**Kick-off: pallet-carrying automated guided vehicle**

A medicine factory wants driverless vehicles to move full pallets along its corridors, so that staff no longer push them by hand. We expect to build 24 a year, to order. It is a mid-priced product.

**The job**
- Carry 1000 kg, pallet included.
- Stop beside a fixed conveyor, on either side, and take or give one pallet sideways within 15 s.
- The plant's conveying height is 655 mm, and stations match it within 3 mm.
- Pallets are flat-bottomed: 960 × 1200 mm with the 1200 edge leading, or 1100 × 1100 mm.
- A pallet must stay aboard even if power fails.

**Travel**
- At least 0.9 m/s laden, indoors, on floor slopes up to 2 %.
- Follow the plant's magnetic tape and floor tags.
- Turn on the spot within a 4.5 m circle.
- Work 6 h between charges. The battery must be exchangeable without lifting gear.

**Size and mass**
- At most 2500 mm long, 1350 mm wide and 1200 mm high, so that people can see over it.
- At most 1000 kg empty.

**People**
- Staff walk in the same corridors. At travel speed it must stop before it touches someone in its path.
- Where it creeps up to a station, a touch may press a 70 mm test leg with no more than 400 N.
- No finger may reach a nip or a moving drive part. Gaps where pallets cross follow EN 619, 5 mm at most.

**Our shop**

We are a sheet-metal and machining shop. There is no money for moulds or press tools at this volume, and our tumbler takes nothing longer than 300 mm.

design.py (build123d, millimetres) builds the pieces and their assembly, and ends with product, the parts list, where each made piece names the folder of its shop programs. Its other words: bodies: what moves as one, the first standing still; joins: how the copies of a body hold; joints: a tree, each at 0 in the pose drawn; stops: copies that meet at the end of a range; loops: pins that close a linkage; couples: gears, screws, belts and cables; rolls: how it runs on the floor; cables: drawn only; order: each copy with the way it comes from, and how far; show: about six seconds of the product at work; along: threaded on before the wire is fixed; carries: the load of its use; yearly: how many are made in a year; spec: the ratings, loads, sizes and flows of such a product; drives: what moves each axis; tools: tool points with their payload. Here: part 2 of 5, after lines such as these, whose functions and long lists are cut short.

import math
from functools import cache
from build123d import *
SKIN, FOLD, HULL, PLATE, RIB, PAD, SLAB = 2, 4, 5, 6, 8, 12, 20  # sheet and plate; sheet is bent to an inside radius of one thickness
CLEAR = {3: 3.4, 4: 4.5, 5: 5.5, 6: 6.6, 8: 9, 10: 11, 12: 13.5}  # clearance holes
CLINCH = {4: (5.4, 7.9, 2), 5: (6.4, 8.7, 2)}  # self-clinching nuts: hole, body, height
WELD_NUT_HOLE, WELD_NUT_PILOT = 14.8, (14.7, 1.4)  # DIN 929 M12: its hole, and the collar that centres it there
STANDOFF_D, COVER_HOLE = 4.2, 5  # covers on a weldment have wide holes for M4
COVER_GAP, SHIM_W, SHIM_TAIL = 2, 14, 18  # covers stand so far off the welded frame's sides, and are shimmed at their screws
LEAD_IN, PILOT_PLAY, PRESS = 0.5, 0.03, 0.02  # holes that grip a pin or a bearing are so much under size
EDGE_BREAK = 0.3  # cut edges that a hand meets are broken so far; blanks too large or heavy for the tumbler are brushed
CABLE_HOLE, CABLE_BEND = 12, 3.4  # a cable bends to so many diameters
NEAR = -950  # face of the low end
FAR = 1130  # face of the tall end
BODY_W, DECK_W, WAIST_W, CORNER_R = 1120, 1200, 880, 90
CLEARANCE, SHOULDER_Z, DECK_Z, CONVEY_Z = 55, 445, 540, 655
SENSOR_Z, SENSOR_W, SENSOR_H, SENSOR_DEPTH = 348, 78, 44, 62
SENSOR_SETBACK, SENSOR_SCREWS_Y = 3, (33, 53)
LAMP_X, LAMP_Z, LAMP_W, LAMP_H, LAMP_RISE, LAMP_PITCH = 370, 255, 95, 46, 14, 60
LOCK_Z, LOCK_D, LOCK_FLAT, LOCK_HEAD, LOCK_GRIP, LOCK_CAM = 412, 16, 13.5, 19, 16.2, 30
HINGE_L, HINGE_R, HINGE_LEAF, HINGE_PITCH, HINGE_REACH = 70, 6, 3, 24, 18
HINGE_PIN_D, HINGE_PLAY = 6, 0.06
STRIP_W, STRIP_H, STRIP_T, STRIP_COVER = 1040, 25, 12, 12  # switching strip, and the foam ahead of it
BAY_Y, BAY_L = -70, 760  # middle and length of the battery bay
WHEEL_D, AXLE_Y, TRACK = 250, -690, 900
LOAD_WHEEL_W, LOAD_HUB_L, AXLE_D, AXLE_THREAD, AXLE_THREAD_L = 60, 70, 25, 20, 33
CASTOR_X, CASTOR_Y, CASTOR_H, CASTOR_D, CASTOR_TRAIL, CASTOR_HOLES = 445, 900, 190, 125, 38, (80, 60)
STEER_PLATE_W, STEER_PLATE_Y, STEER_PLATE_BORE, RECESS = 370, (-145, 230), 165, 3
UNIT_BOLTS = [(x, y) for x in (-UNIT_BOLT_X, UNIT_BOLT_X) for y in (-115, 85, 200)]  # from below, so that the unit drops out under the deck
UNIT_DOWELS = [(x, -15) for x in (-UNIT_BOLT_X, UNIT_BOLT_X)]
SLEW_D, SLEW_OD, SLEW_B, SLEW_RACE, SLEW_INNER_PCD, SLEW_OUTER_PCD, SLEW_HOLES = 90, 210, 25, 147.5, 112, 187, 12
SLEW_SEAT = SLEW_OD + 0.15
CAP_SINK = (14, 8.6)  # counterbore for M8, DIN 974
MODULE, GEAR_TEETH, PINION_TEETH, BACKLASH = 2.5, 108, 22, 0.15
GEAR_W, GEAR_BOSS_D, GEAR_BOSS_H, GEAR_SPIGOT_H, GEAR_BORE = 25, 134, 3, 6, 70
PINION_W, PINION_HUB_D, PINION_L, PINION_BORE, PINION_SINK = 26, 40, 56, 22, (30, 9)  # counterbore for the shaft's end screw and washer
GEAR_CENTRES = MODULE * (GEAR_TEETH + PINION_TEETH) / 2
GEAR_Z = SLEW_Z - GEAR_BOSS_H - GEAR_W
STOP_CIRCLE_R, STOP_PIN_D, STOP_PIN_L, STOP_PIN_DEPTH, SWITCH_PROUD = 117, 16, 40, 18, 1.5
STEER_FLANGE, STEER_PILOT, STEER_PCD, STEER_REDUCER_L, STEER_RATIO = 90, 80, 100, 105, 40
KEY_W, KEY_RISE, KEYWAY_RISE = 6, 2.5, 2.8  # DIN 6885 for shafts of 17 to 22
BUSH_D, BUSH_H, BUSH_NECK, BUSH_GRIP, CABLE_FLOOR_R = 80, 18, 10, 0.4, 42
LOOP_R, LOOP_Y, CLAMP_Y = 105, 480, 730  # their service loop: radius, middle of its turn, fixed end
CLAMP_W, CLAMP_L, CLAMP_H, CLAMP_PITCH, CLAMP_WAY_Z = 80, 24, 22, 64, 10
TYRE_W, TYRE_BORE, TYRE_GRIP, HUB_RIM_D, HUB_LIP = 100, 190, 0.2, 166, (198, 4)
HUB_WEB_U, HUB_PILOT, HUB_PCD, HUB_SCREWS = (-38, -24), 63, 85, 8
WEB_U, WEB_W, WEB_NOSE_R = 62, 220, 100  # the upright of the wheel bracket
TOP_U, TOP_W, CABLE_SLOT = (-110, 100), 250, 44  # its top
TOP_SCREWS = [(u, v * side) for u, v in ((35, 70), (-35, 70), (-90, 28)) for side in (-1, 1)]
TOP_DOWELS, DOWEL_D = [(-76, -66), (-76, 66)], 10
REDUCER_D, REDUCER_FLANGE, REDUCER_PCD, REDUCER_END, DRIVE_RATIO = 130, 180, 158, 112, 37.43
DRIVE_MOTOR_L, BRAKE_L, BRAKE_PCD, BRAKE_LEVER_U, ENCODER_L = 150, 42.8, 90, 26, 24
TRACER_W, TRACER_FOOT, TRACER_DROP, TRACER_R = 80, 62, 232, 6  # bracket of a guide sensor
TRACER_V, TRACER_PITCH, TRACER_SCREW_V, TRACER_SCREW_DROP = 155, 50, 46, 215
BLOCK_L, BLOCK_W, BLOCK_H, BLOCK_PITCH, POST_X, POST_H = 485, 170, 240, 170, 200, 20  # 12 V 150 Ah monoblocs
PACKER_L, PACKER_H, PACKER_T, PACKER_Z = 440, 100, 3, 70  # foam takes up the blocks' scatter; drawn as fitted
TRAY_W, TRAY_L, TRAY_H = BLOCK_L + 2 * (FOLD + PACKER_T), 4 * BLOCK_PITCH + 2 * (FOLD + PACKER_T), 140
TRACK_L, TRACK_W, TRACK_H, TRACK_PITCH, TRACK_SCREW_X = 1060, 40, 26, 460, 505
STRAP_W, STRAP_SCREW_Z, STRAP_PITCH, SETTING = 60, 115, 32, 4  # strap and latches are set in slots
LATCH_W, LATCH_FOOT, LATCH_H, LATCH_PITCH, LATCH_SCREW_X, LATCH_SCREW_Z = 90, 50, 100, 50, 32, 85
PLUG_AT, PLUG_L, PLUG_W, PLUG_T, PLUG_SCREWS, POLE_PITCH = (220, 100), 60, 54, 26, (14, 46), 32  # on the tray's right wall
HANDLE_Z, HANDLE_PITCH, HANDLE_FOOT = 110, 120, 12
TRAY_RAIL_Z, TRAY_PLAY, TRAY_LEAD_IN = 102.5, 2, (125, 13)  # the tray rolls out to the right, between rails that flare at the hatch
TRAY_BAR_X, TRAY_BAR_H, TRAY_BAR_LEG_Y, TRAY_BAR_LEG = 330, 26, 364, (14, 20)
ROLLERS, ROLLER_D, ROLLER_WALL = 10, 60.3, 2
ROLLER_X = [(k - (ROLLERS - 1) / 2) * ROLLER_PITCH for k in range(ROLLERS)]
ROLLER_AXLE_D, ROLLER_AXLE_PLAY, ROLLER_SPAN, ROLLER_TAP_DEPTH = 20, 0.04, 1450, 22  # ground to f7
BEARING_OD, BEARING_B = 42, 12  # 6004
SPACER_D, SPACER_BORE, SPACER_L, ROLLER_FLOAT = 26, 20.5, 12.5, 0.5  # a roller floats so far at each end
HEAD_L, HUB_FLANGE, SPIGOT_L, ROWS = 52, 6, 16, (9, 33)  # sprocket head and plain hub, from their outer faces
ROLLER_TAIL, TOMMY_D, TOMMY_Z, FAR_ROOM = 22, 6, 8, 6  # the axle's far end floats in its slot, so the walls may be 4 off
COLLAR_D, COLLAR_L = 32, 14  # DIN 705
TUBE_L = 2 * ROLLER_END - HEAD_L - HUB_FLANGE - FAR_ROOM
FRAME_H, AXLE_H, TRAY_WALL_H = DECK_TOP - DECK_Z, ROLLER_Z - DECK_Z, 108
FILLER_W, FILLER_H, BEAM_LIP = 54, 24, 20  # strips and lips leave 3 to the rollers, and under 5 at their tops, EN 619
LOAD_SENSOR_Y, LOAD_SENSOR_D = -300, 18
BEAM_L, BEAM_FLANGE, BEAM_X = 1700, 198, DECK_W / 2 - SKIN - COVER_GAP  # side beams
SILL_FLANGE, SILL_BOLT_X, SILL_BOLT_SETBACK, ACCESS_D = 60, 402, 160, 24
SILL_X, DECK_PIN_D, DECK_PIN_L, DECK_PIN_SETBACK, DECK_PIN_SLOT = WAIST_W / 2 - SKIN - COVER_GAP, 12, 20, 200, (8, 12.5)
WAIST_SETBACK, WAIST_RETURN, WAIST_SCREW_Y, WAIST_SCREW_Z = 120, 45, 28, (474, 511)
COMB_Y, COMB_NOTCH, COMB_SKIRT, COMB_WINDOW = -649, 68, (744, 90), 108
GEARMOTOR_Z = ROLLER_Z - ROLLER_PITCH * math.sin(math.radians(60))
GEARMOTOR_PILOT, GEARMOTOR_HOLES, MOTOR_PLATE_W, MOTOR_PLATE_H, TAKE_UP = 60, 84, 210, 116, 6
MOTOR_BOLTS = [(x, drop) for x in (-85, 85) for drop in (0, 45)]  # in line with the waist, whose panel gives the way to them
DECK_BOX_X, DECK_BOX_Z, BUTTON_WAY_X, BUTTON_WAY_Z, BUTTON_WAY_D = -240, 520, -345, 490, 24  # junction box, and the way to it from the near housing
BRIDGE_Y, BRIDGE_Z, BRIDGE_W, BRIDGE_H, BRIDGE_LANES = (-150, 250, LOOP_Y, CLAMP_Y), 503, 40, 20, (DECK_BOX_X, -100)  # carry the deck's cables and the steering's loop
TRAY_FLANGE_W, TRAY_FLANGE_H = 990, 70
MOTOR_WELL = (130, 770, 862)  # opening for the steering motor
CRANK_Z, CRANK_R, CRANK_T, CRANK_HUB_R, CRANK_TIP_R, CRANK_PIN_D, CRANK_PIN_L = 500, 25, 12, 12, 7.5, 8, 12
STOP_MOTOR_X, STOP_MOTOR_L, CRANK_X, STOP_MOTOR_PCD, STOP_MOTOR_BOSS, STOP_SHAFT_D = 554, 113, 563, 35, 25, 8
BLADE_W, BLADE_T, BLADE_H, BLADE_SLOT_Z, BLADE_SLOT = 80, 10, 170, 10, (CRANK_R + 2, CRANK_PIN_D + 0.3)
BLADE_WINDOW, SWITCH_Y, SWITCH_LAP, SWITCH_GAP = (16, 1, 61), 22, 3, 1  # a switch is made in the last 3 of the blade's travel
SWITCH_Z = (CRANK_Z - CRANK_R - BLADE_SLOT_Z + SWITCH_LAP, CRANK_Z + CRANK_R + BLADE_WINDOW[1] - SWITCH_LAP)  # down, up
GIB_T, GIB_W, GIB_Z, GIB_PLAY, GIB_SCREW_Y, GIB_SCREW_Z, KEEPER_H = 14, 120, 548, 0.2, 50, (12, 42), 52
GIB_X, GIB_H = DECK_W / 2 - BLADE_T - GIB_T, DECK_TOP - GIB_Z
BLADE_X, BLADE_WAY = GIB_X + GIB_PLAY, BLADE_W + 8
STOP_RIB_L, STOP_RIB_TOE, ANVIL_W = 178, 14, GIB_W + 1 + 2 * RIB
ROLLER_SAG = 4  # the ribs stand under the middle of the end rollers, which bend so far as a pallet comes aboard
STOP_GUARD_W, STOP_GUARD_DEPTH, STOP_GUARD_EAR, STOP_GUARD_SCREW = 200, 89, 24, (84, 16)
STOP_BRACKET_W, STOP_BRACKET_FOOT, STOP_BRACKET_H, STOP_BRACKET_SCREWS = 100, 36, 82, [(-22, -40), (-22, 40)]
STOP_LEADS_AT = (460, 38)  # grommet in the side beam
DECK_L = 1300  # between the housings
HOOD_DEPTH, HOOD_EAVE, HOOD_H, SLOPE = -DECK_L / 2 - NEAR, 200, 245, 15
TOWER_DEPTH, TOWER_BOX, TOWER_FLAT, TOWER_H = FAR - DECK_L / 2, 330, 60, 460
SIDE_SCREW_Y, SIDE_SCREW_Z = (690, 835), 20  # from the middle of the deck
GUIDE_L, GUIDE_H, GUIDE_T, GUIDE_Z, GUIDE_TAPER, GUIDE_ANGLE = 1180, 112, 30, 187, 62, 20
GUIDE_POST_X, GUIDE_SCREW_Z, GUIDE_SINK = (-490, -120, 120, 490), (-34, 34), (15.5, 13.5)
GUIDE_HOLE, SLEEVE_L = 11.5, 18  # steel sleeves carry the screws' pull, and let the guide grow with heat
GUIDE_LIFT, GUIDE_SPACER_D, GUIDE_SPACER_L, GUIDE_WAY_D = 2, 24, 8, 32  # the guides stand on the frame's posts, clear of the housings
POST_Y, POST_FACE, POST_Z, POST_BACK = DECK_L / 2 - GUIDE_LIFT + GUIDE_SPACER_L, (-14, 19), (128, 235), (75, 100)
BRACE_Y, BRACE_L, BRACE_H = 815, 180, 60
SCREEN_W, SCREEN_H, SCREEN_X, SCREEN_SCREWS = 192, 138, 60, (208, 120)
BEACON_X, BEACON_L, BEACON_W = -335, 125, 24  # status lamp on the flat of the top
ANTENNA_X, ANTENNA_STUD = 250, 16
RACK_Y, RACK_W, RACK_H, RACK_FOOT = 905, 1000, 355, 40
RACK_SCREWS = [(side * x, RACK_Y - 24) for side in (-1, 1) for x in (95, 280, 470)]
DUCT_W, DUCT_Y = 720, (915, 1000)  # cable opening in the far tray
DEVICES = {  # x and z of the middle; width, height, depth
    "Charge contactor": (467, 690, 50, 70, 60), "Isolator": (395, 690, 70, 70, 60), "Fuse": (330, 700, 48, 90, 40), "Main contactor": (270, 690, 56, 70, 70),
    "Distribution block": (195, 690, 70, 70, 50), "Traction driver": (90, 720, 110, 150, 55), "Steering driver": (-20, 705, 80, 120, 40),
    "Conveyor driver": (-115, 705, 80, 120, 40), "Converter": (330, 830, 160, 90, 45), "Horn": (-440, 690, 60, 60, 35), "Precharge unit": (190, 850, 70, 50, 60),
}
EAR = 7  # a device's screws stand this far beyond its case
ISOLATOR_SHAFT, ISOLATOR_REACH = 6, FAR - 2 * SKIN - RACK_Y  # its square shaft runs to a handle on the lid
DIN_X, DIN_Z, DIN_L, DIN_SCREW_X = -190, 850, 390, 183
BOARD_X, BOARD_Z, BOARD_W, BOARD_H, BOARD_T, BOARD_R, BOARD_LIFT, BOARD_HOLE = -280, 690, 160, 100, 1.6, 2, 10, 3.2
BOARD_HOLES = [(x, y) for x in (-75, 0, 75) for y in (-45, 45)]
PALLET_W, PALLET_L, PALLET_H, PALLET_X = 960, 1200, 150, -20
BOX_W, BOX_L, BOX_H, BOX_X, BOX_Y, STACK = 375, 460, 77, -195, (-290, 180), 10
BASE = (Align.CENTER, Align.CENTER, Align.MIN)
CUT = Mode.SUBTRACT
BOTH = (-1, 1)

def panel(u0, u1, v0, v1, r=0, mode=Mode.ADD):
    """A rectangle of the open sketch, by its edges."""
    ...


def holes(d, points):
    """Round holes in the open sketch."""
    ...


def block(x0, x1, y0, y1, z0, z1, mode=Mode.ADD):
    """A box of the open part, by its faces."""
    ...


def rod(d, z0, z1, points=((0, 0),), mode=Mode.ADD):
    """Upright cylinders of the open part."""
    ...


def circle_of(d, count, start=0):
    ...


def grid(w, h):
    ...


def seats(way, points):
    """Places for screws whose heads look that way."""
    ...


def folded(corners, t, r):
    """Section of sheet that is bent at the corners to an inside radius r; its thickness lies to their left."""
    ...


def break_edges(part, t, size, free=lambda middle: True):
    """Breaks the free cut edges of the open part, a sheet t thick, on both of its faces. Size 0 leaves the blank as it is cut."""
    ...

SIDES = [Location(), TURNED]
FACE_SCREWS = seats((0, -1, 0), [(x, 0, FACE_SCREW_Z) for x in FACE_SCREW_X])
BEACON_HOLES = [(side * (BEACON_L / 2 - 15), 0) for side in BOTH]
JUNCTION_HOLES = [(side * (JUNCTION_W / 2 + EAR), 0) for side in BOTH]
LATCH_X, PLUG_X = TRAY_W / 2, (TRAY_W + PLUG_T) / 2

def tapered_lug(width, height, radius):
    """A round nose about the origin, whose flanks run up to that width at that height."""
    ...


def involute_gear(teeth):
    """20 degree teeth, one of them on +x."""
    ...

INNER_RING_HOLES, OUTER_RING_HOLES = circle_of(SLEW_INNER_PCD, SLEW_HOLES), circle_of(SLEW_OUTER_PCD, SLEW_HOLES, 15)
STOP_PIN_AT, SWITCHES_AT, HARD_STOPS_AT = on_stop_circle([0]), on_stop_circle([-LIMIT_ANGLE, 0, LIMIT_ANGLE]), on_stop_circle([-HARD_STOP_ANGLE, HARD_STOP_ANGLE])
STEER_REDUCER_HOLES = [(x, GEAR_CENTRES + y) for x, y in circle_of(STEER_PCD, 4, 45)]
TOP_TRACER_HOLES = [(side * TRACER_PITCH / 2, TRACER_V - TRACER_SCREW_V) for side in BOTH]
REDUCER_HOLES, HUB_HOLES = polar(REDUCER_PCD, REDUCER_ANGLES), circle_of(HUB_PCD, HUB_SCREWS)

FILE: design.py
def make_ring_gear():
    boss = GEAR_W + GEAR_BOSS_H
    with BuildPart() as gear:
        with BuildSketch():
            add(involute_gear(GEAR_TEETH))
        extrude(amount=GEAR_W)
        rod(GEAR_BOSS_D, GEAR_W, boss)
        rod(SLEW_D - PILOT_PLAY, boss, boss + GEAR_SPIGOT_H)  # pilot in the bearing's bore
        rod(GEAR_BORE, 0, boss + GEAR_SPIGOT_H, mode=CUT)
        chamfer(gear.edges().group_by(Axis.Z)[-1], LEAD_IN)
        with Locations(*seats((0, 0, -1), [(x, y, 0) for x, y in INNER_RING_HOLES])):
            CounterBoreHole(CLEAR[8] / 2, CAP_SINK[0] / 2, CAP_SINK[1], boss)
        rod(10, 0, GEAR_W, TOP_SCREWS, CUT)
        rod(DOWEL_D - PRESS, 0, GEAR_W, TOP_DOWELS, CUT)
        rod(STOP_PIN_D - PRESS, 0, GEAR_W, STOP_PIN_AT, CUT)
    return gear.part


def keyed_bore(d, z0, z1):
    """A bore of the open part, with its keyway on +x."""
    rod(d, z0, z1, mode=CUT)
    block(0, d / 2 + KEYWAY_RISE, -KEY_W / 2, KEY_W / 2, z0, z1, CUT)


def make_pinion():
    with BuildPart() as pinion:
        with BuildSketch():
            add(involute_gear(PINION_TEETH))
        extrude(amount=PINION_W)
        rod(PINION_HUB_D, PINION_W, PINION_L)
        rod(PINION_BORE, 0, PINION_L, mode=CUT)
        chamfer(pinion.edges().group_by(Axis.Z)[-1], LEAD_IN)
        keyed_bore(PINION_BORE, 0, PINION_L)
        rod(PINION_SINK[0], 0, PINION_SINK[1], mode=CUT)
    return pinion.part


def make_steering_plate():
    """Its top lies on z = 0, and the steering axis on z."""
    with BuildPart() as plate:
        with BuildSketch():
            panel(-STEER_PLATE_W / 2, STEER_PLATE_W / 2, *STEER_PLATE_Y, 15)
            Circle(STEER_PLATE_BORE / 2, mode=CUT)
            holes(8, OUTER_RING_HOLES)
            holes(CLEAR[10], UNIT_BOLTS)
            holes(DOWEL_D, UNIT_DOWELS)
            holes(12, SWITCHES_AT)
            holes(10, HARD_STOPS_AT)
            holes(STEER_PILOT, [(0, GEAR_CENTRES)])
            holes(6, STEER_REDUCER_HOLES)
        extrude(amount=-SLAB)
        rod(SLEW_SEAT, -SLAB, RECESS - SLAB, mode=CUT)  # seat of the slewing bearing
        chamfer(plate.faces().sort_by(Axis.Z)[0].inner_wires().sort_by(SortBy.LENGTH)[-1].edges(), LEAD_IN)
    return plate.part


def make_bracket_top():
    with BuildPart() as top:
        with BuildSketch():
            panel(*TOP_U, -TOP_W / 2, TOP_W / 2, 20)
            Circle(GEAR_BORE / 2, mode=CUT)
            panel(0, TOP_U[1], -CABLE_SLOT / 2, CABLE_SLOT / 2, mode=CUT)
            holes(CLEAR[10], TOP_SCREWS)
            holes(DOWEL_D, TOP_DOWELS)
            holes(6, TOP_TRACER_HOLES)
        extrude(amount=-SLAB)
    return top.part


def make_cable_floor():
    """Shuts the bracket's bore and cable slot over the tyre, as far as the web."""
    with BuildPart() as floor:
        with BuildSketch() as outline:
            panel(-CABLE_FLOOR_R, WEB_U, -CABLE_FLOOR_R, CABLE_FLOOR_R)
            fillet(outline.vertices().group_by(Axis.X)[0], 30)
        extrude(amount=-SKIN)
    return floor.part


def make_bracket_web(edge=EDGE_BREAK):
    """The drive axle lies on z, and -x is up."""
    with BuildPart() as web:
        with BuildSketch():
            add(tapered_lug(WEB_W, GEAR_Z - SLAB - WHEEL_D / 2, WEB_NOSE_R), rotation=90)
            Circle(REDUCER_D / 2, mode=CUT)
            holes(8, REDUCER_HOLES)
        extrude(amount=SLAB)
        chamfer(web.faces().sort_by(Axis.Z)[-1].inner_wires().sort_by(SortBy.LENGTH)[-1].edges(), LEAD_IN)
        break_edges(web, SLAB, edge)
    return web.part


def make_drive_hub():
    lip_d, lip_l = HUB_LIP
    r, half, (web0, web1) = (TYRE_BORE + TYRE_GRIP) / 2, TYRE_W / 2, HUB_WEB_U
    with BuildPart() as hub:
        with BuildSketch(Plane.XZ):
            Polygon((HUB_PILOT / 2, web0), (HUB_RIM_D / 2, web0), (HUB_RIM_D / 2, -half - lip_l), (lip_d / 2, -half - lip_l), (lip_d / 2, -half), (r, -half), (r, half - 1), (r - 1, half),
                    (HUB_RIM_D / 2, half), (HUB_RIM_D / 2, web1), (HUB_PILOT / 2 + 1, web1), (HUB_PILOT / 2, web1 - 1), align=None)
        revolve(axis=Axis.Z)
        rings = hub.edges().filter_by(GeomType.CIRCLE)
        chamfer([ring for ring in rings if 2 * round(ring.radius) in (HUB_RIM_D, lip_d) and round(abs(ring.arc_center.Z)) >= half], EDGE_BREAK)  # the wells' mouths and the lip
        rod(CLEAR[10], web0, web1, HUB_HOLES, CUT)
    return hub.part


def make_guide_sensor_bracket():
    """Not magnetic. Its foot lies under z = 0, and its leg behind y = 0."""
    with BuildPart() as bracket:
        with BuildSketch(Plane.YZ):
            add(folded([(0, -TRACER_DROP), (0, 0), (-TRACER_FOOT, 0)], FOLD, TRACER_R))
        extrude(amount=TRACER_W / 2, both=True)
        with Locations(*TRACER_FOOT_SCREWS):
            Hole(CLEAR[6] / 2, 2 * FOLD)
        with Locations(*TRACER_LEG_SCREWS):
            Hole(CLEAR[5] / 2, 2 * FOLD)
    return bracket.part


TRACER_FOOT_SCREWS = seats((0, 0, -1), [(side * TRACER_PITCH / 2, -TRACER_SCREW_V, -FOLD) for side in BOTH])
TRACER_LEG_SCREWS = seats((0, -1, 0), [(side * TRACER_PITCH / 2, -FOLD, -TRACER_SCREW_DROP) for side in BOTH])

# Battery carrier


def make_battery_tray(edge=EDGE_BREAK):
    x, y, gap = TRAY_W / 2, TRAY_L / 2, 2 * FOLD + 2
    with BuildPart() as tray:
        with BuildSketch(Plane.XZ):
            add(folded([(-x, TRAY_H), (-x, 0), (x, 0), (x, TRAY_H)], FOLD, FOLD))
        extrude(amount=y - gap, both=True)
        with BuildSketch(Plane.YZ):
            add(folded([(-y, TRAY_H), (-y, 0), (y, 0), (y, TRAY_H)], FOLD, FOLD))
        extrude(amount=x - gap, both=True)
        with BuildSketch():
            RectangleRounded(380, 320, 30)
        extrude(amount=FOLD, mode=CUT)
        with Locations(*STRAP_SCREWS, *[side * Pos(LATCH_X, 0, -TRACK_H) * screw for side in SIDES for screw in LATCH_WALL_SCREWS]):
            Hole(2, 3 * FOLD)
        with BuildSketch(Plane.YZ.offset(x)):
            with Locations(*[(side * HANDLE_PITCH / 2, HANDLE_Z) for side in BOTH]):
                Circle(3)
            with Locations(*[(PLUG_AT[0] - along, PLUG_AT[1]) for along in PLUG_SCREWS]):
                Circle(2.5)
        extrude(amount=-FOLD, mode=CUT)
        break_edges(tray, FOLD, edge)
    return tray.part


def make_battery_packer():
    with BuildPart() as packer:
        with BuildSketch():
            RectangleRounded(PACKER_L, PACKER_H, 5)
        extrude(amount=PACKER_T)
    return packer.part


def make_battery_strap():
    y, top = TRAY_L / 2 + FOLD, BLOCK_H + 2 * FOLD
    with BuildPart() as strap:
        with BuildSketch(Plane.YZ):
            add(folded([(y, STRAP_SCREW_Z - 15), (y, top), (-y, top), (-y, STRAP_SCREW_Z - 15)], FOLD, FOLD))
        extrude(amount=STRAP_W / 2, both=True)
        with BuildSketch(Plane.XZ):
            with Locations(*[(side * STRAP_PITCH / 2, STRAP_SCREW_Z) for side in BOTH]):
                SlotCenterToCenter(SETTING, CLEAR[4], rotation=90)
        extrude(amount=y, both=True, mode=CUT)
    return strap.part


def make_tray_latch():
    with BuildPart() as latch:
        with BuildSketch(Plane.XZ):
            add(folded([(0, LATCH_H), (0, 0), (LATCH_FOOT, 0)], PLATE, PLATE))
        extrude(amount=LATCH_W / 2, both=True)
        with BuildSketch(Plane.YZ):
            with Locations(*[(side * LATCH_PITCH / 2, LATCH_SCREW_Z) for side in BOTH]):
                SlotCenterToCenter(2 * TRAY_PLAY + 2, COVER_HOLE)
        extrude(amount=PLATE, mode=CUT)
        with BuildSketch(*LATCH_FOOT_SCREWS):
            SlotCenterToCenter(SETTING, CLEAR[5])
        extrude(amount=-PLATE, mode=CUT)
    return latch.part


def make_tray_bar(edge=EDGE_BREAK):
    """Drops into the rails, and keeps the unlatched tray in the bay until the changing trolley stands at the hatch."""
    wide, long = TRAY_BAR_LEG
    with BuildPart() as bar:
        with BuildSketch(Plane.YZ) as outline:
            panel(4 - BAY_L / 2, BAY_L / 2 - 4, 0, TRAY_BAR_H)
            with Locations(*[(side * TRAY_BAR_LEG_Y, -long / 2) for side in BOTH]):
                Rectangle(wide, long)
            fillet(outline.vertices().group_by(Axis.Y)[0] + outline.vertices().group_by(Axis.Y)[-1], 5)
        extrude(amount=PLATE / 2, both=True)
        break_edges(bar, PLATE, edge)
    return bar.part


STRAP_SCREWS = [side * seats((0, 1, 0), [(x * STRAP_PITCH / 2, TRAY_L / 2 + FOLD, STRAP_SCREW_Z)])[0] for side in SIDES for x in BOTH]
LATCH_WALL_SCREWS = seats((1, 0, 0), [(PLATE, y * LATCH_PITCH / 2, LATCH_SCREW_Z) for y in BOTH])
LATCH_FOOT_SCREWS = seats((0, 0, 1), [(LATCH_SCREW_X, y * LATCH_PITCH / 2, PLATE) for y in BOTH])

# Deck frame: one weldment; z counts from the deck's underside
SILL_L = FAR - NEAR - 2 * (WAIST_SETBACK + 2 * SKIN)
GIB_HOLES = [(side * GIB_SCREW_Y, z) for side in BOTH for z in GIB_SCREW_Z]
STOP_GUARD_SCREWS = seats((1, 0, 0), [(SKIN, side * STOP_GUARD_SCREW[0], STOP_GUARD_SCREW[1]) for side in BOTH])
CLAMP_HOLES = [(2 * LOOP_R + side * CLAMP_PITCH / 2, SKIN) for side in BOTH]


def make_sill(edge=EDGE_BREAK):
    """A side of the waist; its outer face lies on x = 0."""
    high, bolt_x = DECK_Z - SHOULDER_Z, SILL_BOLT_X - SILL_X
    with BuildPart() as sill:
        with BuildSketch(Plane.XZ):
            add(folded([(-SILL_FLANGE, 0), (0, 0), (0, high), (-SILL_FLANGE, high)], FOLD, FOLD))
        extrude(amount=SILL_L / 2, both=True)
        bolts = [(bolt_x, side * ((FAR - NEAR) / 2 - SILL_BOLT_SETBACK)) for side in BOTH]
        rod(CLEAR[12], 0, FOLD, bolts, CUT)
        rod(ACCESS_D, high - FOLD, high, bolts, CUT)
        with BuildSketch():  # hole and slot for the chassis' pins
            with Locations((bolt_x, DECK_PIN_SETBACK - (FAR - NEAR) / 2)):
                Circle(DECK_PIN_SLOT[1] / 2)
            with Locations((bolt_x, (FAR - NEAR) / 2 - DECK_PIN_SETBACK)):
                SlotCenterToCenter(*DECK_PIN_SLOT, rotation=90)
        extrude(amount=FOLD, mode=CUT)
        with Locations(*seats((1, 0, 0), [(0, side * ((FAR - NEAR) / 2 - WAIST_SETBACK - WAIST_SCREW_Y), z - SHOULDER_Z) for side in BOTH for z in WAIST_SCREW_Z])):
            Hole(2, 2 * FOLD)
        break_edges(sill, FOLD, edge)
    return sill.part


def side_beam(ahead, edge):
    """Its outer face lies on x = 0, and the far end that way along y; its lip shuts the end roller's nip from the comb to the far tray."""
    relief = 2 * FOLD + 2
    with BuildPart() as beam:
        with BuildSketch(Plane.XZ):
            add(folded([(-BEAM_FLANGE, 0), (0, 0), (0, FRAME_H), (-BEAM_LIP, FRAME_H)], FOLD, FOLD))
        extrude(amount=BEAM_L / 2, both=True)
        for side, lip_end in ((-ahead, -COMB_Y - PLATE), (ahead, ROLLER_SPAN / 2)):
            block(-BEAM_FLANGE, 0, side * ROLLER_SPAN / 2, side * BEAM_L / 2, 0, relief, CUT)
            block(-BEAM_LIP, 0, side * lip_end, side * BEAM_L / 2, FRAME_H - relief, FRAME_H, CUT)
        block(-BEAM_LIP, 0, -ANVIL_W / 2, ANVIL_W / 2, relief, FRAME_H, CUT)  # seat of the stop's anvil
        block(-relief, 0, -ANVIL_W / 2, ANVIL_W / 2, 0, relief, CUT)
        block(GIB_X - 3 - BEAM_X, 0, -BLADE_WAY / 2, BLADE_WAY / 2, 0, relief, CUT)  # way for the blade
        rod(5, 0, FOLD, [(STOP_MOTOR_X + FOLD - BEAM_X + x, y) for x, y in STOP_BRACKET_SCREWS], CUT)
        rod(BUTTON_WAY_D, 0, FOLD, [(STOP_LEADS_AT[0] - BEAM_X, STOP_LEADS_AT[1])], CUT)
        with Locations(*seats((1, 0, 0), [(0, side * y, SIDE_SCREW_Z) for side in BOTH for y in SIDE_SCREW_Y]), *STOP_GUARD_SCREWS):
            Hole(2, 2 * FOLD)
        break_edges(beam, FOLD, edge)
    return beam.part


def make_right_side_beam(edge=EDGE_BREAK):
    return side_beam(1, edge)


def make_left_side_beam(edge=EDGE_BREAK):
    return side_beam(-1, edge)


def make_stop_anvil():
    """Is welded into the side beam behind a stop's guide, and takes the pallet's blow to the ribs."""
    with BuildPart() as anvil:
        with BuildSketch(Plane.YZ):
            panel(-ANVIL_W / 2, ANVIL_W / 2, 0, FRAME_H)
            holes(CLEAR[6], [(y, GIB_Z - DECK_Z + z) for y, z in GIB_HOLES])
        extrude(amount=BLADE_T)
    return anvil.part


def make_stop_rib():
    """Stands beside a stop's guide, and leads the pallet's push from the anvil to the sill."""
    roller, anvil = ROLLER_X[-1] - BEAM_X, GIB_X + GIB_T - BEAM_X
    with BuildPart() as rib:
        with BuildSketch(Plane.XZ):
            Polygon((-STOP_RIB_L, FOLD), (anvil, FOLD), (anvil, FRAME_H), (roller, FRAME_H), (roller, AXLE_H - ROLLER_D / 2), (-STOP_RIB_L, STOP_RIB_TOE), align=None)
            with Locations((roller, AXLE_H - ROLLER_SAG + COMB_NOTCH / 2)):
                SlotCenterToCenter(COMB_NOTCH, COMB_NOTCH, rotation=90, mode=CUT)
        extrude(amount=RIB / 2, both=True)
    return rib.part


def make_stop_guard(edge=EDGE_BREAK):
    """A box round a stop's drive, which the sill shuts; its ears lie on the side beam, at x = 0."""
    inner, half, gap = SILL_X + 1 - BEAM_X, STOP_GUARD_W / 2, 2 * SKIN + 2
    with BuildPart() as guard:
        with BuildSketch(Plane.XZ):
            add(folded([(inner, -STOP_GUARD_DEPTH), (SKIN, -STOP_GUARD_DEPTH), (SKIN, STOP_GUARD_EAR)], SKIN, SKIN))
        extrude(amount=half - gap, both=True)
        with BuildSketch(Plane.YZ.offset(inner)):
            add(folded([(-half, -1), (-half, -STOP_GUARD_DEPTH), (half, -STOP_GUARD_DEPTH), (half, -1)], SKIN, SKIN))
        extrude(amount=SKIN - gap - inner)
        block(0, SKIN, -ANVIL_W / 2 - 5, ANVIL_W / 2 + 5, -1, STOP_GUARD_EAR, CUT)
        with Locations(*STOP_GUARD_SCREWS):
            Hole(COVER_HOLE / 2, 2 * SKIN)
        break_edges(guard, SKIN, edge)
    return guard.part


def make_guide_post():
    """Carries a pallet guide on its face, y = 0; it reaches over the chains, and stands on a housing's tray, against its wall."""
    (x0, x1), (low, top), (shoulder, heel) = POST_FACE, POST_Z, POST_BACK
    wall, toe = POST_Y - ROLLER_SPAN / 2 - FOLD, POST_Y - BRACE_Y
    with BuildPart() as post:
        with BuildSketch():
            add(folded([(x1, toe), (x1, 0), (x0, 0)], HULL, HULL))
        extrude(amount=top)
        with BuildSketch(Plane.YZ) as side:
            Polygon((0, low), (0, top), (-shoulder, top), (toe, heel), (toe, FOLD), (wall - FOLD, FOLD), (wall, 2 * FOLD), (wall, low), align=None)
            fillet(side.vertices().sort_by_distance((wall, low))[0], 8)
        extrude(amount=x1, both=True, mode=Mode.INTERSECT)
        with Locations(*seats((0, 1, 0), [(0, 0, GUIDE_Z + z) for z in GUIDE_SCREW_Z])):
            Hole(3, HULL)
    return post.part


def make_post_brace():
    """Stands across the toe of an outer guide post, from the sill to the side beam."""
    with BuildPart() as brace:
        with BuildSketch(Plane.XZ):
            panel(-BRACE_L / 2, BRACE_L / 2, 0, BRACE_H)
        extrude(amount=HULL)
    return brace.part


def make_cable_bridge():
    """An angle between the sills; the cables are tied on through its slots."""
    with BuildPart() as bridge:
        with BuildSketch(Plane.YZ):
            add(folded([(BRIDGE_W / 2, 0), (-BRIDGE_W / 2, 0), (-BRIDGE_W / 2, -BRIDGE_H)], SKIN, SKIN))
        extrude(amount=SILL_X - FOLD, both=True)
        with BuildSketch():
            with Locations(*[(x + side * 10, SKIN) for x in BRIDGE_LANES for side in BOTH]):
                SlotOverall(12, 4, rotation=90)
            with Locations(*CLAMP_HOLES):
                Circle(CLEAR[5] / 2)
        extrude(amount=-SKIN, mode=CUT)
    return bridge.part


def housing_tray(depth, slot, seat, slot_r):
    """Floor of a housing; the rollers drop into open slots of its inner wall, whose bottoms lie seat under their axes."""
    half, wall, edge = BEAM_X - FOLD, depth + (DECK_L - ROLLER_SPAN) / 2, SKIN + 2 * FOLD + 2
    with BuildPart() as tray:
        with BuildSketch(Plane.YZ):
            add(folded([(SKIN, TRAY_FLANGE_H), (SKIN, 0), (wall, 0), (wall, TRAY_WALL_H)], FOLD, FOLD))
        extrude(amount=half, both=True)
        with BuildSketch() as plan:
            panel(-half, half, edge, wall)
            fillet(plan.vertices().group_by(Axis.Y)[0], CORNER_R - 8)
            panel(-TRAY_FLANGE_W / 2, TRAY_FLANGE_W / 2, 0, edge)
            holes(ACCESS_D, [(side * SILL_BOLT_X, SILL_BOLT_SETBACK) for side in BOTH])
        extrude(amount=TRAY_WALL_H, mode=Mode.INTERSECT)
        with Locations(*FACE_SCREWS):
            Hole(2, 2 * FOLD)
        with BuildSketch(Plane.XZ.offset(-wall)):
            for x in ROLLER_X:
                panel(x - slot / 2, x + slot / 2, AXLE_H - seat, 2 * TRAY_WALL_H, slot_r)
            with Locations(*[(x, TRAY_WALL_H) for x in ROLLER_X]):
                RegularPolygon(slot / 2 + 3, 4)  # lead-in
        extrude(amount=FOLD, mode=CUT)
    return tray.part


def make_near_tray(edge=EDGE_BREAK):
    with BuildPart() as tray:
        add(housing_tray(HOOD_DEPTH, CLEAR[10], 5, 5))  # for the axles' screws
        rod(BUTTON_WAY_D, 0, FOLD, [(BUTTON_WAY_X, SILL_BOLT_SETBACK)], CUT)
        break_edges(tray, FOLD, edge)
    return tray.part


def make_far_tray(edge=EDGE_BREAK):
    with BuildPart() as tray:
        add(housing_tray(TOWER_DEPTH, ROLLER_AXLE_D + 0.4, (ROLLER_AXLE_D - ROLLER_AXLE_PLAY) / 2, ROLLER_AXLE_D / 2))  # for the axles' tails
        with BuildSketch():
            panel(-DUCT_W / 2, DUCT_W / 2, FAR - DUCT_Y[0], FAR - DUCT_Y[1], 10)
            width, y0, y1 = MOTOR_WELL
            panel(-width / 2, width / 2, FAR - y0, FAR - y1, 10)
            with Locations(*[(-x, FAR - y) for x, y in RACK_SCREWS]):
                Circle(2)
        extrude(amount=FOLD, mode=CUT)
        break_edges(tray, FOLD, edge)
    return tray.part


def make_comb():
    """Shuts off the chains, and carries the filler strips and the gearmotor."""
    (skirt_w, skirt_h), motor_z = COMB_SKIRT, GEARMOTOR_Z - DECK_Z
    with BuildPart() as comb:
        with BuildSketch(Plane.XZ) as outline:
            panel(FOLD - BEAM_X, BEAM_X - FOLD, FOLD, FRAME_H)
            chamfer(outline.vertices().group_by(Axis.Y)[0], FOLD)
            panel(-skirt_w / 2, skirt_w / 2, -skirt_h, FOLD)
            with Locations(*[(x, AXLE_H + COMB_NOTCH / 2) for x in ROLLER_X]):
                SlotCenterToCenter(COMB_NOTCH, COMB_NOTCH, rotation=90, mode=CUT)
            with Locations((0, motor_z)):
                RectangleRounded(COMB_WINDOW, COMB_WINDOW, 6, mode=CUT)
                with Locations(*[(x, -drop) for x, drop in MOTOR_BOLTS]):
                    SlotCenterToCenter(TAKE_UP, CLEAR[8], rotation=90, mode=CUT)  # with the screws eased, the gearmotor's weight tensions its chains
            holes(4, [(DECK_BOX_X + x, DECK_BOX_Z - DECK_Z) for x, _ in JUNCTION_HOLES])
            holes(BUTTON_WAY_D, [(BUTTON_WAY_X, BUTTON_WAY_Z - DECK_Z)])
        extrude(amount=-PLATE)
    return comb.part


def make_filler_strip():
    half = FILLER_W / 2
    with BuildPart() as strip:
        with BuildSketch(Plane.XZ):
            add(folded([(half, -FILLER_H), (half, 0), (-half, 0), (-half, -FILLER_H)], SKIN, SKIN))
        extrude(amount=COMB_Y + PLATE - ROLLER_SPAN / 2)
    return strip.part


def make_sensor_strip():
    with BuildPart() as strip:
        add(make_filler_strip())
        rod(LOAD_SENSOR_D + 0.4, -SKIN, 0, [(0, LOAD_SENSOR_Y - COMB_Y - PLATE)], CUT)
    return strip.part


# Rollers and their drive


def make_roller_tube():
    with BuildPart() as tube:
        with BuildSketch():
            Circle(ROLLER_D / 2)
            Circle(ROLLER_D / 2 - ROLLER_WALL, mode=CUT)
        extrude(amount=TUBE_L)
    return tube.part


ROLLER_SPIGOT, BEARING_SEAT, BEARING_SHOULDER = ROLLER_D - 2 * ROLLER_WALL - 0.2, BEARING_OD - PRESS, BEARING_OD - 5

def make_roller_hub():
    seat, shoulder, spigot, length = BEARING_SEAT / 2, BEARING_SHOULDER / 2, ROLLER_SPIGOT / 2, HUB_FLANGE + SPIGOT_L
    with BuildPart() as hub:
        with BuildSketch(Plane.XZ):
            Polygon((seat + LEAD_IN, 0), (ROLLER_D / 2, 0), (ROLLER_D / 2, HUB_FLANGE), (spigot, HUB_FLANGE), (spigot, length - 1), (spigot - 1, length),
                    (shoulder, length), (shoulder, BEARING_B), (seat, BEARING_B), (seat, LEAD_IN), align=None)
        revolve(axis=Axis.Z)
    return hub.part


def make_roller_axle():
    """Its near end is screwed to the tray's wall, while a tommy bar holds its far end."""
    length = ROLLER_SPAN + ROLLER_TAIL
    with BuildPart() as axle:
        rod(ROLLER_AXLE_D - ROLLER_AXLE_PLAY, 0, length)
        chamfer(axle.edges().filter_by(GeomType.CIRCLE), LEAD_IN)
        rod(10, 0, ROLLER_TAP_DEPTH, mode=CUT)
        with Locations(*seats((0, 1, 0), [(0, 0, length - TOMMY_Z)])):
            Hole(TOMMY_D / 2)
    return axle.part


def make_roller_spacer():
    with BuildPart() as spacer:
        with BuildSketch():
            Circle(SPACER_D / 2)
            Circle(SPACER_BORE / 2, mode=CUT)
        extrude(amount=SPACER_L)
    return spacer.part


def make_motor_plate():
    with BuildPart() as plate:
        with BuildSketch():
            RectangleRounded(MOTOR_PLATE_W, MOTOR_PLATE_H, 6)
            Circle(GEARMOTOR_PILOT / 2 + 0.15, mode=CUT)
            holes(CLEAR[8], grid(GEARMOTOR_HOLES, GEARMOTOR_HOLES))
            holes(8, MOTOR_BOLTS)
        extrude(amount=PLATE)
    return plate.part


# Pallet stops


def make_stop_blade():
    """Raised, its foot makes the upper switch; lowered, it makes the lower one, and the upper one looks through its window."""
    wide, low, high = BLADE_WINDOW
    with BuildPart() as blade:
        with BuildSketch(Plane.YZ) as outline:
            panel(-BLADE_W / 2, BLADE_W / 2, -BLADE_SLOT_Z, BLADE_H - BLADE_SLOT_Z)
            fillet(outline.vertices().group_by(Axis.Y)[-1], 3)
            with Locations((-CRANK_R / 2, 0)):
                SlotCenterToCenter(*BLADE_SLOT, mode=CUT)
            panel(SWITCH_Y - wide / 2, SWITCH_Y + wide / 2, low, high, 5, CUT)
        extrude(amount=BLADE_T)
    return blade.part


def make_stop_guide():
    """The blade slides in its channel, which the keeper shuts at x = 0."""
    with BuildPart() as gib:
        with BuildSketch():
            panel(0, GIB_T, -GIB_W / 2, GIB_W / 2)
            panel(0, BLADE_T + 2 * GIB_PLAY, -BLADE_W / 2 - GIB_PLAY, BLADE_W / 2 + GIB_PLAY, mode=CUT)
        extrude(amount=GIB_H)
        with Locations(*seats((1, 0, 0), [(GIB_T, y, z) for y, z in GIB_HOLES])):
            Hole(CLEAR[6] / 2, GIB_T)
    return gib.part


def make_stop_keeper():
    with BuildPart() as keeper:
        with BuildSketch(Plane.YZ):
            panel(-GIB_W / 2, GIB_W / 2, 0, KEEPER_H, 3)
            holes(6, GIB_HOLES)
        extrude(amount=-PLATE)
    return keeper.part


def make_stop_crank():
    """Its arm points along -x."""
    flank = math.asin((CRANK_HUB_R - CRANK_TIP_R) / CRANK_R)
    x, y = -math.sin(flank), math.cos(flank)
    with BuildPart() as crank:
        with BuildSketch():
            with BuildLine():
                hub = ThreePointArc((CRANK_HUB_R * x, -CRANK_HUB_R * y), (CRANK_HUB_R, 0), (CRANK_HUB_R * x, CRANK_HUB_R * y))
                tip = ThreePointArc((CRANK_TIP_R * x - CRANK_R, CRANK_TIP_R * y), (-CRANK_R - CRANK_TIP_R, 0), (CRANK_TIP_R * x - CRANK_R, -CRANK_TIP_R * y))
                Line(hub @ 1, tip @ 0)
                Line(tip @ 1, hub @ 0)
            make_face()
            holes(STOP_SHAFT_D, [(0, 0)])
            holes(6, [(-CRANK_R, 0)])
        extrude(amount=CRANK_T)
        with Locations(*seats((1, 0, 0), [(CRANK_HUB_R, 0, CRANK_T / 2)])):
            Hole(2, CRANK_HUB_R)
    return crank.part


def make_stop_bracket():
    """Hangs under the side beam, and carries the motor and both switches."""
    with BuildPart() as bracket:
        with BuildSketch(Plane.XZ):
            add(folded([(0, -STOP_BRACKET_H), (0, 0), (-STOP_BRACKET_FOOT, 0)], FOLD, FOLD))
        extrude(amount=STOP_BRACKET_W / 2, both=True)
        with BuildSketch(Plane.YZ):
            with Locations((0, CRANK_Z - DECK_Z)):
                Circle(STOP_MOTOR_BOSS / 2 + 0.1)
                with PolarLocations(STOP_MOTOR_PCD / 2, 4, 45):
                    Circle(2.15)
            with Locations(*[(SWITCH_Y, z - DECK_Z) for z in SWITCH_Z]):
                Circle(4)
        extrude(amount=-FOLD, mode=CUT)
        rod(CLEAR[5], -FOLD, 0, STOP_BRACKET_SCREWS, CUT)
    return bracket.part


# Controls


def on_rack(x, z):
    """A place on the control plate's face, by the vehicle's x and z."""
    return Pos(-x, z - DECK_Z - FOLD, 0)


DEVICE_SCREWS = [on_rack(x, z + side * (h / 2 + EAR)) for x, z, _, h, _ in DEVICES.values() for side in BOTH]
DIN_SCREWS = [on_rack(DIN_X + side * DIN_SCREW_X, DIN_Z) for side in BOTH]
BOARD_POSTS = [on_rack(BOARD_X, BOARD_Z) * Pos(x, y, 0) for x, y in BOARD_HOLES]


def make_control_plate():
    with BuildPart() as plate:
        with BuildSketch(Plane.YZ):
            add(folded([(RACK_H, 0), (0, 0), (0, -RACK_FOOT)], FOLD, FOLD))
        extrude(amount=RACK_W / 2, both=True)
        with Locations(*DEVICE_SCREWS, *DIN_SCREWS):
            Hole(2, FOLD)
        with Locations(*BOARD_POSTS):
            Hole(STANDOFF_D / 2, FOLD)
        with Locations(*seats((0, 1, 0), [(-x, 0, y - RACK_Y) for x, y in RACK_SCREWS])):
            Hole(COVER_HOLE / 2, FOLD)
    return plate.part


def make_io_board():
    with BuildPart() as board:
        with BuildSketch():
            RectangleRounded(BOARD_W, BOARD_H, BOARD_R)
            holes(BOARD_HOLE, BOARD_HOLES)
        extrude(amount=BOARD_T)
    return board.part


# Bought parts: fasteners


def hex_socket(across, top, depth):
    with BuildSketch(Plane.XY.offset(top)) as socket:
        RegularPolygon(across / 2, 6, major_radius=False)
    extrude(socket.sketch, amount=-depth, mode=CUT)


@cache
def make_cap_screw(d, length):
    """ISO 4762."""
    head, key = {3: (5.5, 2.5), 4: (7, 3), 5: (8.5, 4), 6: (10, 5), 8: (13, 6), 10: (16, 8), 12: (18, 10)}[d]
    with BuildPart() as screw:
        rod(head, 0, d)
        chamfer(screw.edges().group_by(Axis.Z)[-1], d / 10)
        rod(d, -length, 0)
        hex_socket(key, d, 0.55 * d)
    return screw.part


@cache
def make_button_screw(d, length):
    """ISO 7380."""
    head, high, key = {4: (7.6, 2.2, 2.5), 5: (9.5, 2.75, 3), 6: (10.5, 3.3, 4), 8: (14, 4.4, 5)}[d]
    with BuildPart() as screw:
        with BuildSketch(Plane.XZ):
            with BuildLine():
                Polyline((0.65 * key, high), (0, high), (0, -length), (d / 2, -length), (d / 2, 0), (head / 2, 0), (head / 2, 0.15 * high))
                RadiusArc((head / 2, 0.15 * high), (0.65 * key, high), -0.6 * head)
            make_face()
        revolve(axis=Axis.Z)
        hex_socket(key, high, 0.6 * high)
    return screw.part


@cache
def make_set_screw(d, length):
    """ISO 4026."""
    with BuildPart() as screw:
        rod(d, -length, 0)
        chamfer(screw.edges().group_by(Axis.Z)[0], 0.5)
        hex_socket(d / 2, 0, d / 2)
    return screw.part


@cache
def make_nut(d, across, high):
    with BuildPart() as nut:
        with BuildSketch():
            RegularPolygon(across / 2, 6, major_radius=False)
            Circle(d / 2, mode=CUT)
        extrude(amount=high)
    return nut.part


def make_weld_nut():
    pilot, depth = WELD_NUT_PILOT
    with BuildPart() as nut:
        add(make_nut(12, 19, 10))
        rod(pilot, -depth, 0)
        rod(12, -depth, 0, mode=CUT)
    return nut.part


def make_lock_nut():
    """ISO 7040 M20."""
    with BuildPart() as nut:
        add(make_nut(AXLE_THREAD, 30, 18))
        rod(28, 18, 24)
        rod(AXLE_THREAD, 0, 24, mode=CUT)
    return nut.part


@cache
def make_ring(bore, d, high):
    """A washer or a standoff."""
    with BuildPart() as ring:
        with BuildSketch():
            Circle(d / 2)
            Circle(bore / 2, mode=CUT)
        extrude(amount=high)
    return ring.part


def make_guide_sleeve():
    """The guide's back lies on z = 0."""
    with BuildPart() as sleeve:
        rod(10, -GUIDE_SPACER_L, SLEEVE_L)
        rod(14, GUIDE_T - GUIDE_SINK[1], SLEEVE_L)
        rod(6.2, -GUIDE_SPACER_L, SLEEVE_L, mode=CUT)
    return sleeve.part


def make_shim():
    """Slides in astride a screw, from +x."""
    with BuildPart() as shim:
        with BuildSketch():
            panel(-SHIM_W / 2, SHIM_TAIL, -SHIM_W / 2, SHIM_W / 2, 2)
            with Locations((-SHIM_W / 2, 0)):
                SlotCenterToCenter(SHIM_W, CLEAR[4], mode=CUT)
        extrude(amount=-COVER_GAP)
    return shim.part


def make_shoulder_screw():
    """ISO 7379; its shoulder seats on z = 0."""
    with BuildPart() as screw:
        rod(13, CRANK_PIN_L, CRANK_PIN_L + 5.5)
        chamfer(screw.edges().group_by(Axis.Z)[-1], LEAD_IN)
        rod(CRANK_PIN_D, 0, CRANK_PIN_L)
        rod(4.6, -2.6, 0)
        rod(6, -11, -2.6)
        hex_socket(4, CRANK_PIN_L + 5.5, 3.3)
    return screw.part


def make_roller_collar():
    """DIN 705; its set screw stands on -y."""
    with BuildPart() as collar:
        add(make_ring(ROLLER_AXLE_D, COLLAR_D, COLLAR_L))
        chamfer(collar.edges().filter_by(GeomType.CIRCLE).group_by(SortBy.RADIUS)[-1], 2)
        with Locations(*seats((0, -1, 0), [(0, -COLLAR_D / 2, COLLAR_L / 2)])):
            Hole(3, COLLAR_D / 2 - 5)
    return collar.part


def make_bearing_ring(outer):
    """6004; the balls are drawn as a ridge on the inner ring"""
    with BuildPart() as ring:
        if outer:
            add(make_ring(27.1, BEARING_OD, BEARING_B))
            rod(29.1, 4.95, 7.05, mode=CUT)
        else:
            rod(29, 5, 7)
            rod(27, 0, BEARING_B)
            rod(ROLLER_AXLE_D, 0, BEARING_B, mode=CUT)
    return ring.part


@cache
def make_clinch_nut(d):
    shank, body, high = CLINCH[d]
    with BuildPart() as nut:
        rod(body, 0, high)
        rod(shank, -0.9, 0)
        rod(d, -0.9, high, mode=CUT)
    return nut.part


@cache
def make_dowel(d, length):
    """ISO 2338."""
    with BuildPart() as pin:
        rod(d, 0, length)
        chamfer(pin.edges().filter_by(GeomType.CIRCLE), d / 10)
    return pin.part


# Bought parts: fittings of the covers


def make_obstacle_sensor():
    """Looks along -y."""
    with BuildPart() as sensor:
        with BuildSketch(Plane.XZ.offset(-SENSOR_SETBACK)):
            RectangleRounded(SENSOR_W, SENSOR_H, 4)
        extrude(amount=-SENSOR_DEPTH)
        with BuildSketch(Plane.XZ.offset(-SENSOR_SETBACK)):
            with GridLocations(34, 0, 2, 1):
                RectangleRounded(31, SENSOR_H - 14, 2)  # windows of sender and receiver
        extrude(amount=-1.5, mode=CUT)
        with Locations(*seats((1, 0, 0), [(SENSOR_W / 2, y, 0) for y in SENSOR_SCREWS_Y])):
            Hole(2, 9)
        with Locations(*seats((0, 1, 0), [(0, SENSOR_SETBACK + SENSOR_DEPTH, 0)])):
            Cylinder(6, 10, align=BASE)  # M12 plug
    return sensor.part


def make_lamp():
    with BuildPart() as lamp:
        with BuildSketch():
            SlotOverall(LAMP_W, LAMP_H)
        extrude(amount=LAMP_RISE)
        fillet(lamp.edges().group_by(Axis.Z)[-1], LAMP_RISE - 4)
        rod(CABLE_HOLE - 1, -8, 0)
        rod(4, 0, 9, [(side * LAMP_PITCH / 2, 0) for side in BOTH], CUT)
    return lamp.part


def make_hinge_fixed_leaf():
    """The pin lies along x."""
    with BuildPart() as leaf:
        block(-HINGE_L / 2, HINGE_L / 2, 0, HINGE_REACH + 10, -HINGE_R, HINGE_LEAF - HINGE_R)
        Cylinder(HINGE_R, HINGE_L, rotation=(0, 90, 0))
        block(-HINGE_PITCH / 2, HINGE_PITCH / 2, -HINGE_R, HINGE_R + 2, -HINGE_R, HINGE_R, CUT)
        Cylinder(HINGE_PIN_D / 2, HINGE_L, rotation=(0, 90, 0))
        rod(CLEAR[4], -HINGE_R, 0, [(k * HINGE_PITCH, HINGE_REACH) for k in (-1, 0, 1)], CUT)
    return leaf.part


def make_hinge_moving_leaf():
    half = HINGE_PITCH / 2 - 0.1
    with BuildPart() as leaf:
        block(-HINGE_L / 2, HINGE_L / 2, SKIN, SKIN + HINGE_LEAF, HINGE_R + 1, HINGE_REACH + 10)
        block(-half, half, SKIN, HINGE_R, 0, 2 * HINGE_R)  # the neck runs up the back of the leaf
        block(-half, half, -2 * HINGE_R, 0, -SKIN, SKIN)  # lug that stops the flap level
        Cylinder(HINGE_R, 2 * half, rotation=(0, 90, 0))
        Cylinder((HINGE_PIN_D + HINGE_PLAY) / 2, HINGE_L, rotation=(0, 90, 0), mode=CUT)
        with Locations(*seats((0, -1, 0), [(k * HINGE_PITCH, 0, HINGE_REACH) for k in (-1, 0, 1)])):
            Hole(2, 8)
    return leaf.part


def make_lock_barrel():
    with BuildPart() as barrel:
        rod(LOCK_D, -16, 0)
        Box(LOCK_D, LOCK_FLAT, 40, mode=Mode.INTERSECT)
        rod(LOCK_HEAD, 0, 2)
        chamfer(barrel.edges().group_by(Axis.Z)[-1], 0.8)
        rod(11.1, -16, 2, mode=CUT)
    return barrel.part


def make_lock_plug():
    with BuildPart() as plug:
        rod(11, -LOCK_GRIP, 2)
        block(-1.1, 1.1, -3.4, 3.4, -12, 2, CUT)  # keyway
    return plug.part


def make_lock_cam():
    with BuildPart() as cam:
        with BuildSketch(Plane.XY.offset(-LOCK_GRIP)):
            panel(-6.5, LOCK_CAM, -6.5, 6.5, 5)
        extrude(amount=-2)
        rod(8, -LOCK_GRIP - 5.5, -LOCK_GRIP - 2)
    return cam.part


def make_button_collar():
    """Body of a 22 mm stop button or switch, IEC 60947-5-1."""
    with BuildPart() as body:
        rod(29.5, 0, 11)
        fillet(body.edges().group_by(Axis.Z)[-1], 1.2)
        rod(22, -13, 0)
        rod(18.2, 5, 11, mode=CUT)
    return body.part


def make_stop_button_head():
    with BuildPart() as head:
        rod(40, 19, 33)
        fillet(head.edges().group_by(Axis.Z)[-1], 8)
        fillet(head.edges().group_by(Axis.Z)[0], 1.5)
        rod(18, 10, 19)
    return head.part


def make_button_contacts():
    """Fixing ring and contact blocks, behind a 2 mm panel."""
    with BuildPart() as contacts:
        rod(29, -19, -SKIN)
        rod(22, -13, -SKIN, mode=CUT)
        with Locations((0, 0, -33)):
            with GridLocations(10, 0, 2, 1):
                Box(9.7, 38, 28)
    return contacts.part


def make_switch_head(kind):
    """Key switch, push button or joystick, for a 22 mm hole."""
    with BuildPart() as head:
        rod(22, -13, 0)
        rod(29.5, 0, 11)
        if kind == "joystick":
            with Locations((0, 0, 11)):
                Cone(13, 4, 18, align=BASE)
            rod(8, 29, 50)
            with Locations((0, 0, 58)):
                Sphere(12)
        elif kind == "key":
            rod(20, 11, 18)
            with BuildSketch(Plane.XZ):
                panel(-11, 11, 17, 38, 6)
            extrude(amount=2, both=True)
        else:
            rod(23, 11, 14)
    return head.part


def make_touch_panel():
    with BuildPart() as screen:
        with BuildSketch():
            RectangleRounded(SCREEN_W + 28, SCREEN_H + 12, 4)
        extrude(amount=6)
        rod(4, 0, 5, grid(*SCREEN_SCREWS), CUT)
        block(-77, 77, -45, 45, 5, 6, CUT)
        block(0.3 - SCREEN_W / 2, SCREEN_W / 2 - 0.3, 0.3 - SCREEN_H / 2, SCREEN_H / 2 - 0.3, -32, 0)
    return screen.part


def make_status_lamp():
    with BuildPart() as lamp:
        with BuildSketch():
            SlotOverall(BEACON_L, BEACON_W)
        extrude(amount=8)
        fillet(lamp.edges().group_by(Axis.Z)[-1], 3)
        rod(CABLE_HOLE - 1, -8, 0)
        rod(CLEAR[4], 0, 4, BEACON_HOLES, CUT)
        rod(8, 4, 8, BEACON_HOLES, CUT)
    return lamp.part


def make_antenna():
    with BuildPart() as antenna:
        rod(48, 0, 36)
        fillet(antenna.edges().group_by(Axis.Z)[-1], 12)
        rod(ANTENNA_STUD, -14, 0)
    return antenna.part


def make_isolator_handle():
    """Door coupling for a 22 mm hole; the isolator's square shaft slides into it as the lid goes on."""
    with BuildPart() as handle:
        flange(66, 0, 6, 6)
        rod(44, 6, 16)
        block(-28, 28, -6, 6, 16, 34)
        rod(22, -24, 0)
        block(-ISOLATOR_SHAFT / 2 - 0.2, ISOLATOR_SHAFT / 2 + 0.2, -ISOLATOR_SHAFT / 2 - 0.2, ISOLATOR_SHAFT / 2 + 0.2, -24, 0, CUT)
        with Locations(*seats((0, 1, 0), [(18, 6, 25)])):
            Hole(4, 12)  # for a padlock
    return handle.part


def make_switching_strip():
    with BuildPart() as strip:
        with BuildSketch():
            SlotOverall(STRIP_W - 1, STRIP_H - 1)
        extrude(amount=STRIP_T)
    return strip.part


# The load


def make_pallet():
    """Two-faced plastic pallet, open on all four sides."""
    with BuildPart() as pallet:
        with BuildSketch():
            RectangleRounded(PALLET_W, PALLET_L, 25)
        extrude(amount=PALLET_H)
        for side in BOTH:
            block(side * 85, side * 355, -PALLET_L, PALLET_L, 22, PALLET_H - 14, CUT)
            block(-PALLET_W, PALLET_W, side * 100, side * 440, 22, PALLET_H - 14, CUT)
        with BuildSketch(Plane.XY.offset(PALLET_H)):
            with GridLocations(66, 80, 14, 14):
                Circle(6)  # perforated top
        extrude(amount=-14, mode=CUT)
        with BuildSketch(Plane.XY.offset(PALLET_H)):
            with GridLocations(264, 0, 4, 1):
                Rectangle(20, PALLET_L - 160)  # anti-slip strips
        extrude(amount=-1, mode=CUT)
    return pallet.part


def make_box():
    with BuildPart() as box:
        with BuildSketch():
            RectangleRounded(BOX_W, BOX_L, 4)
        extrude(amount=BOX_H)
        chamfer(box.edges().group_by(Axis.Z)[0], 2)
        block(3 - BOX_W / 2, BOX_W / 2 - 3, 3 - BOX_L / 2, BOX_L / 2 - 3, 3, BOX_H - 3, CUT)
        with Locations(*seats((0, -1, 0), [(0, -BOX_L / 2, 6)])):
            Hole(8, 4)  # thumb notch
    return box.part


# Bought parts: wheels and drives


def make_load_wheel_centre():
    with BuildPart() as centre:
        rod(224, -LOAD_WHEEL_W / 2, LOAD_WHEEL_W / 2)
        for side in BOTH:
            rod(208, side * 4, side * LOAD_WHEEL_W, mode=CUT)
        with PolarLocations(67, 6):
            Box(76, 6, 42)
        rod(64, 0.5 - LOAD_HUB_L / 2, LOAD_HUB_L / 2 - 0.5)
        rod(47, -LOAD_HUB_L, LOAD_HUB_L, mode=CUT)
        for side in BOTH:
            rod(52, side * (LOAD_HUB_L / 2 - 15.5), side * LOAD_HUB_L, mode=CUT)
    return centre.part


def make_tyre(bore, width):
    with BuildPart() as tyre:
        rod(WHEEL_D, -width / 2, width / 2)
        fillet(tyre.edges().filter_by(GeomType.CIRCLE), 4)
        rod(bore, -width, width, mode=CUT)
    return tyre.part


def make_load_wheel_bearings():
    """Two 6205 and the tube between their inner rings, as one piece that stands with the axle"""
    with BuildPart() as bearings:
        rod(33, -LOAD_HUB_L / 2, LOAD_HUB_L / 2)
        for side in BOTH:
            rod(51.94, side * (LOAD_HUB_L / 2 - 15.45), side * (LOAD_HUB_L / 2 - 0.6))
        rod(AXLE_D, -LOAD_HUB_L, LOAD_HUB_L, mode=CUT)
    return bearings.part


def make_castor_plate():
    with BuildPart() as plate:
        with BuildSketch():
            RectangleRounded(CASTOR_HOLES[0] + 22, CASTOR_HOLES[1] + 24, 10)
            holes(CLEAR[8], grid(*CASTOR_HOLES))
        extrude(amount=-5)
        rod(66, -12, -5)
        rod(20, -24, -12)
        rod(28, -28, -24)
    return plate.part


def make_castor_fork():
    """Swivel head, spring and swinging arms, drawn rigid at their working height"""
    axle = CASTOR_D / 2 - CASTOR_H
    with BuildPart() as fork:
        rod(66, -23.9, -12.05)
        with BuildSketch(Plane.YZ):
            Polygon((24, -20), (-24, -20), (-CASTOR_TRAIL - 14, axle), (-CASTOR_TRAIL - 6, axle - 14), (-CASTOR_TRAIL + 14, axle - 12), (52, -85), (52, -60), align=None)
        extrude(amount=27, both=True)
        block(-22, 22, -100, 100, -CASTOR_H, -23.9, CUT)
        rod(20.1, -30, 0, mode=CUT)
        block(-22, 22, 32, 52, -80, -72)
        with Locations(*[(0, 38, z) for z in (-68, -60, -52)]):
            Torus(9, 4.2)
        rod(12, -72, -46, [(0, 38)])
        with Locations((0, -CASTOR_TRAIL, axle)):
            Cylinder(7.5, 60, rotation=(0, 90, 0))
    return fork.part


def make_castor_wheel():
    with BuildPart() as wheel:
        rod(CASTOR_D, -19, 19)
        fillet(wheel.edges().filter_by(GeomType.CIRCLE), 5)
        for side in BOTH:
            rod(92, side * 12, side * 19, mode=CUT)
        rod(36, -21.9, 21.9)
        rod(15.1, -22, 22, mode=CUT)
    return wheel.part


def make_slewing_ring(outer):
    """A ring of the crossed roller bearing; the rollers are drawn as a ridge on the inner one"""
    p, h, c = SLEW_RACE / 2, 7, SLEW_B / 2
    with BuildPart() as ring:
        with BuildSketch(Plane.XZ):
            if outer:
                Polygon((p + 0.25, 0), (SLEW_OD / 2, 0), (SLEW_OD / 2, SLEW_B), (p + 0.25, SLEW_B), (p + 0.25, c + h), (p + 0.25 + h, c), (p + 0.25, c - h), align=None)
            else:
                Polygon((SLEW_D / 2, 0), (p - 0.25, 0), (p - 0.25, c - h), (p, c - h), (p + h, c), (p, c + h), (p - 0.25, c + h), (p - 0.25, SLEW_B), (SLEW_D / 2, SLEW_B), align=None)
        revolve(axis=Axis.Z)
        chamfer(ring.edges().filter_by(GeomType.CIRCLE).group_by(SortBy.RADIUS)[-1 if outer else 0], 1.2)
        if outer:
            rod(CLEAR[8], 0, SLEW_B, OUTER_RING_HOLES, CUT)
            rod(CAP_SINK[0], 0, CAP_SINK[1], OUTER_RING_HOLES, CUT)
        else:
            rod(8, 0, SLEW_B, INNER_RING_HOLES, CUT)
    return ring.part


def keyed_shaft(d, z0, z1, key0, key1):
    """A shaft of the open part, with its key on +x."""
    rod(d - 0.02, z0, z1)
    block(0, d / 2 + KEY_RISE, 0.01 - KEY_W / 2, KEY_W / 2 - 0.01, key0, key1)


def flange(size, z0, z1, corner):
    with BuildSketch(Plane.XY.offset(z0)) as square:
        RectangleRounded(size, size, corner)
    extrude(square.sketch, amount=z1 - z0)


REDUCER_SEAT = WEB_U + SLAB
DRIVE_MOTOR_END = REDUCER_END + DRIVE_MOTOR_L
DRIVE_MOTOR_HOLES, BRAKE_HOLES, ENCODER_HOLES = circle_of(145, 4, 45), circle_of(BRAKE_PCD, 3, 60), circle_of(70, 2, 90)
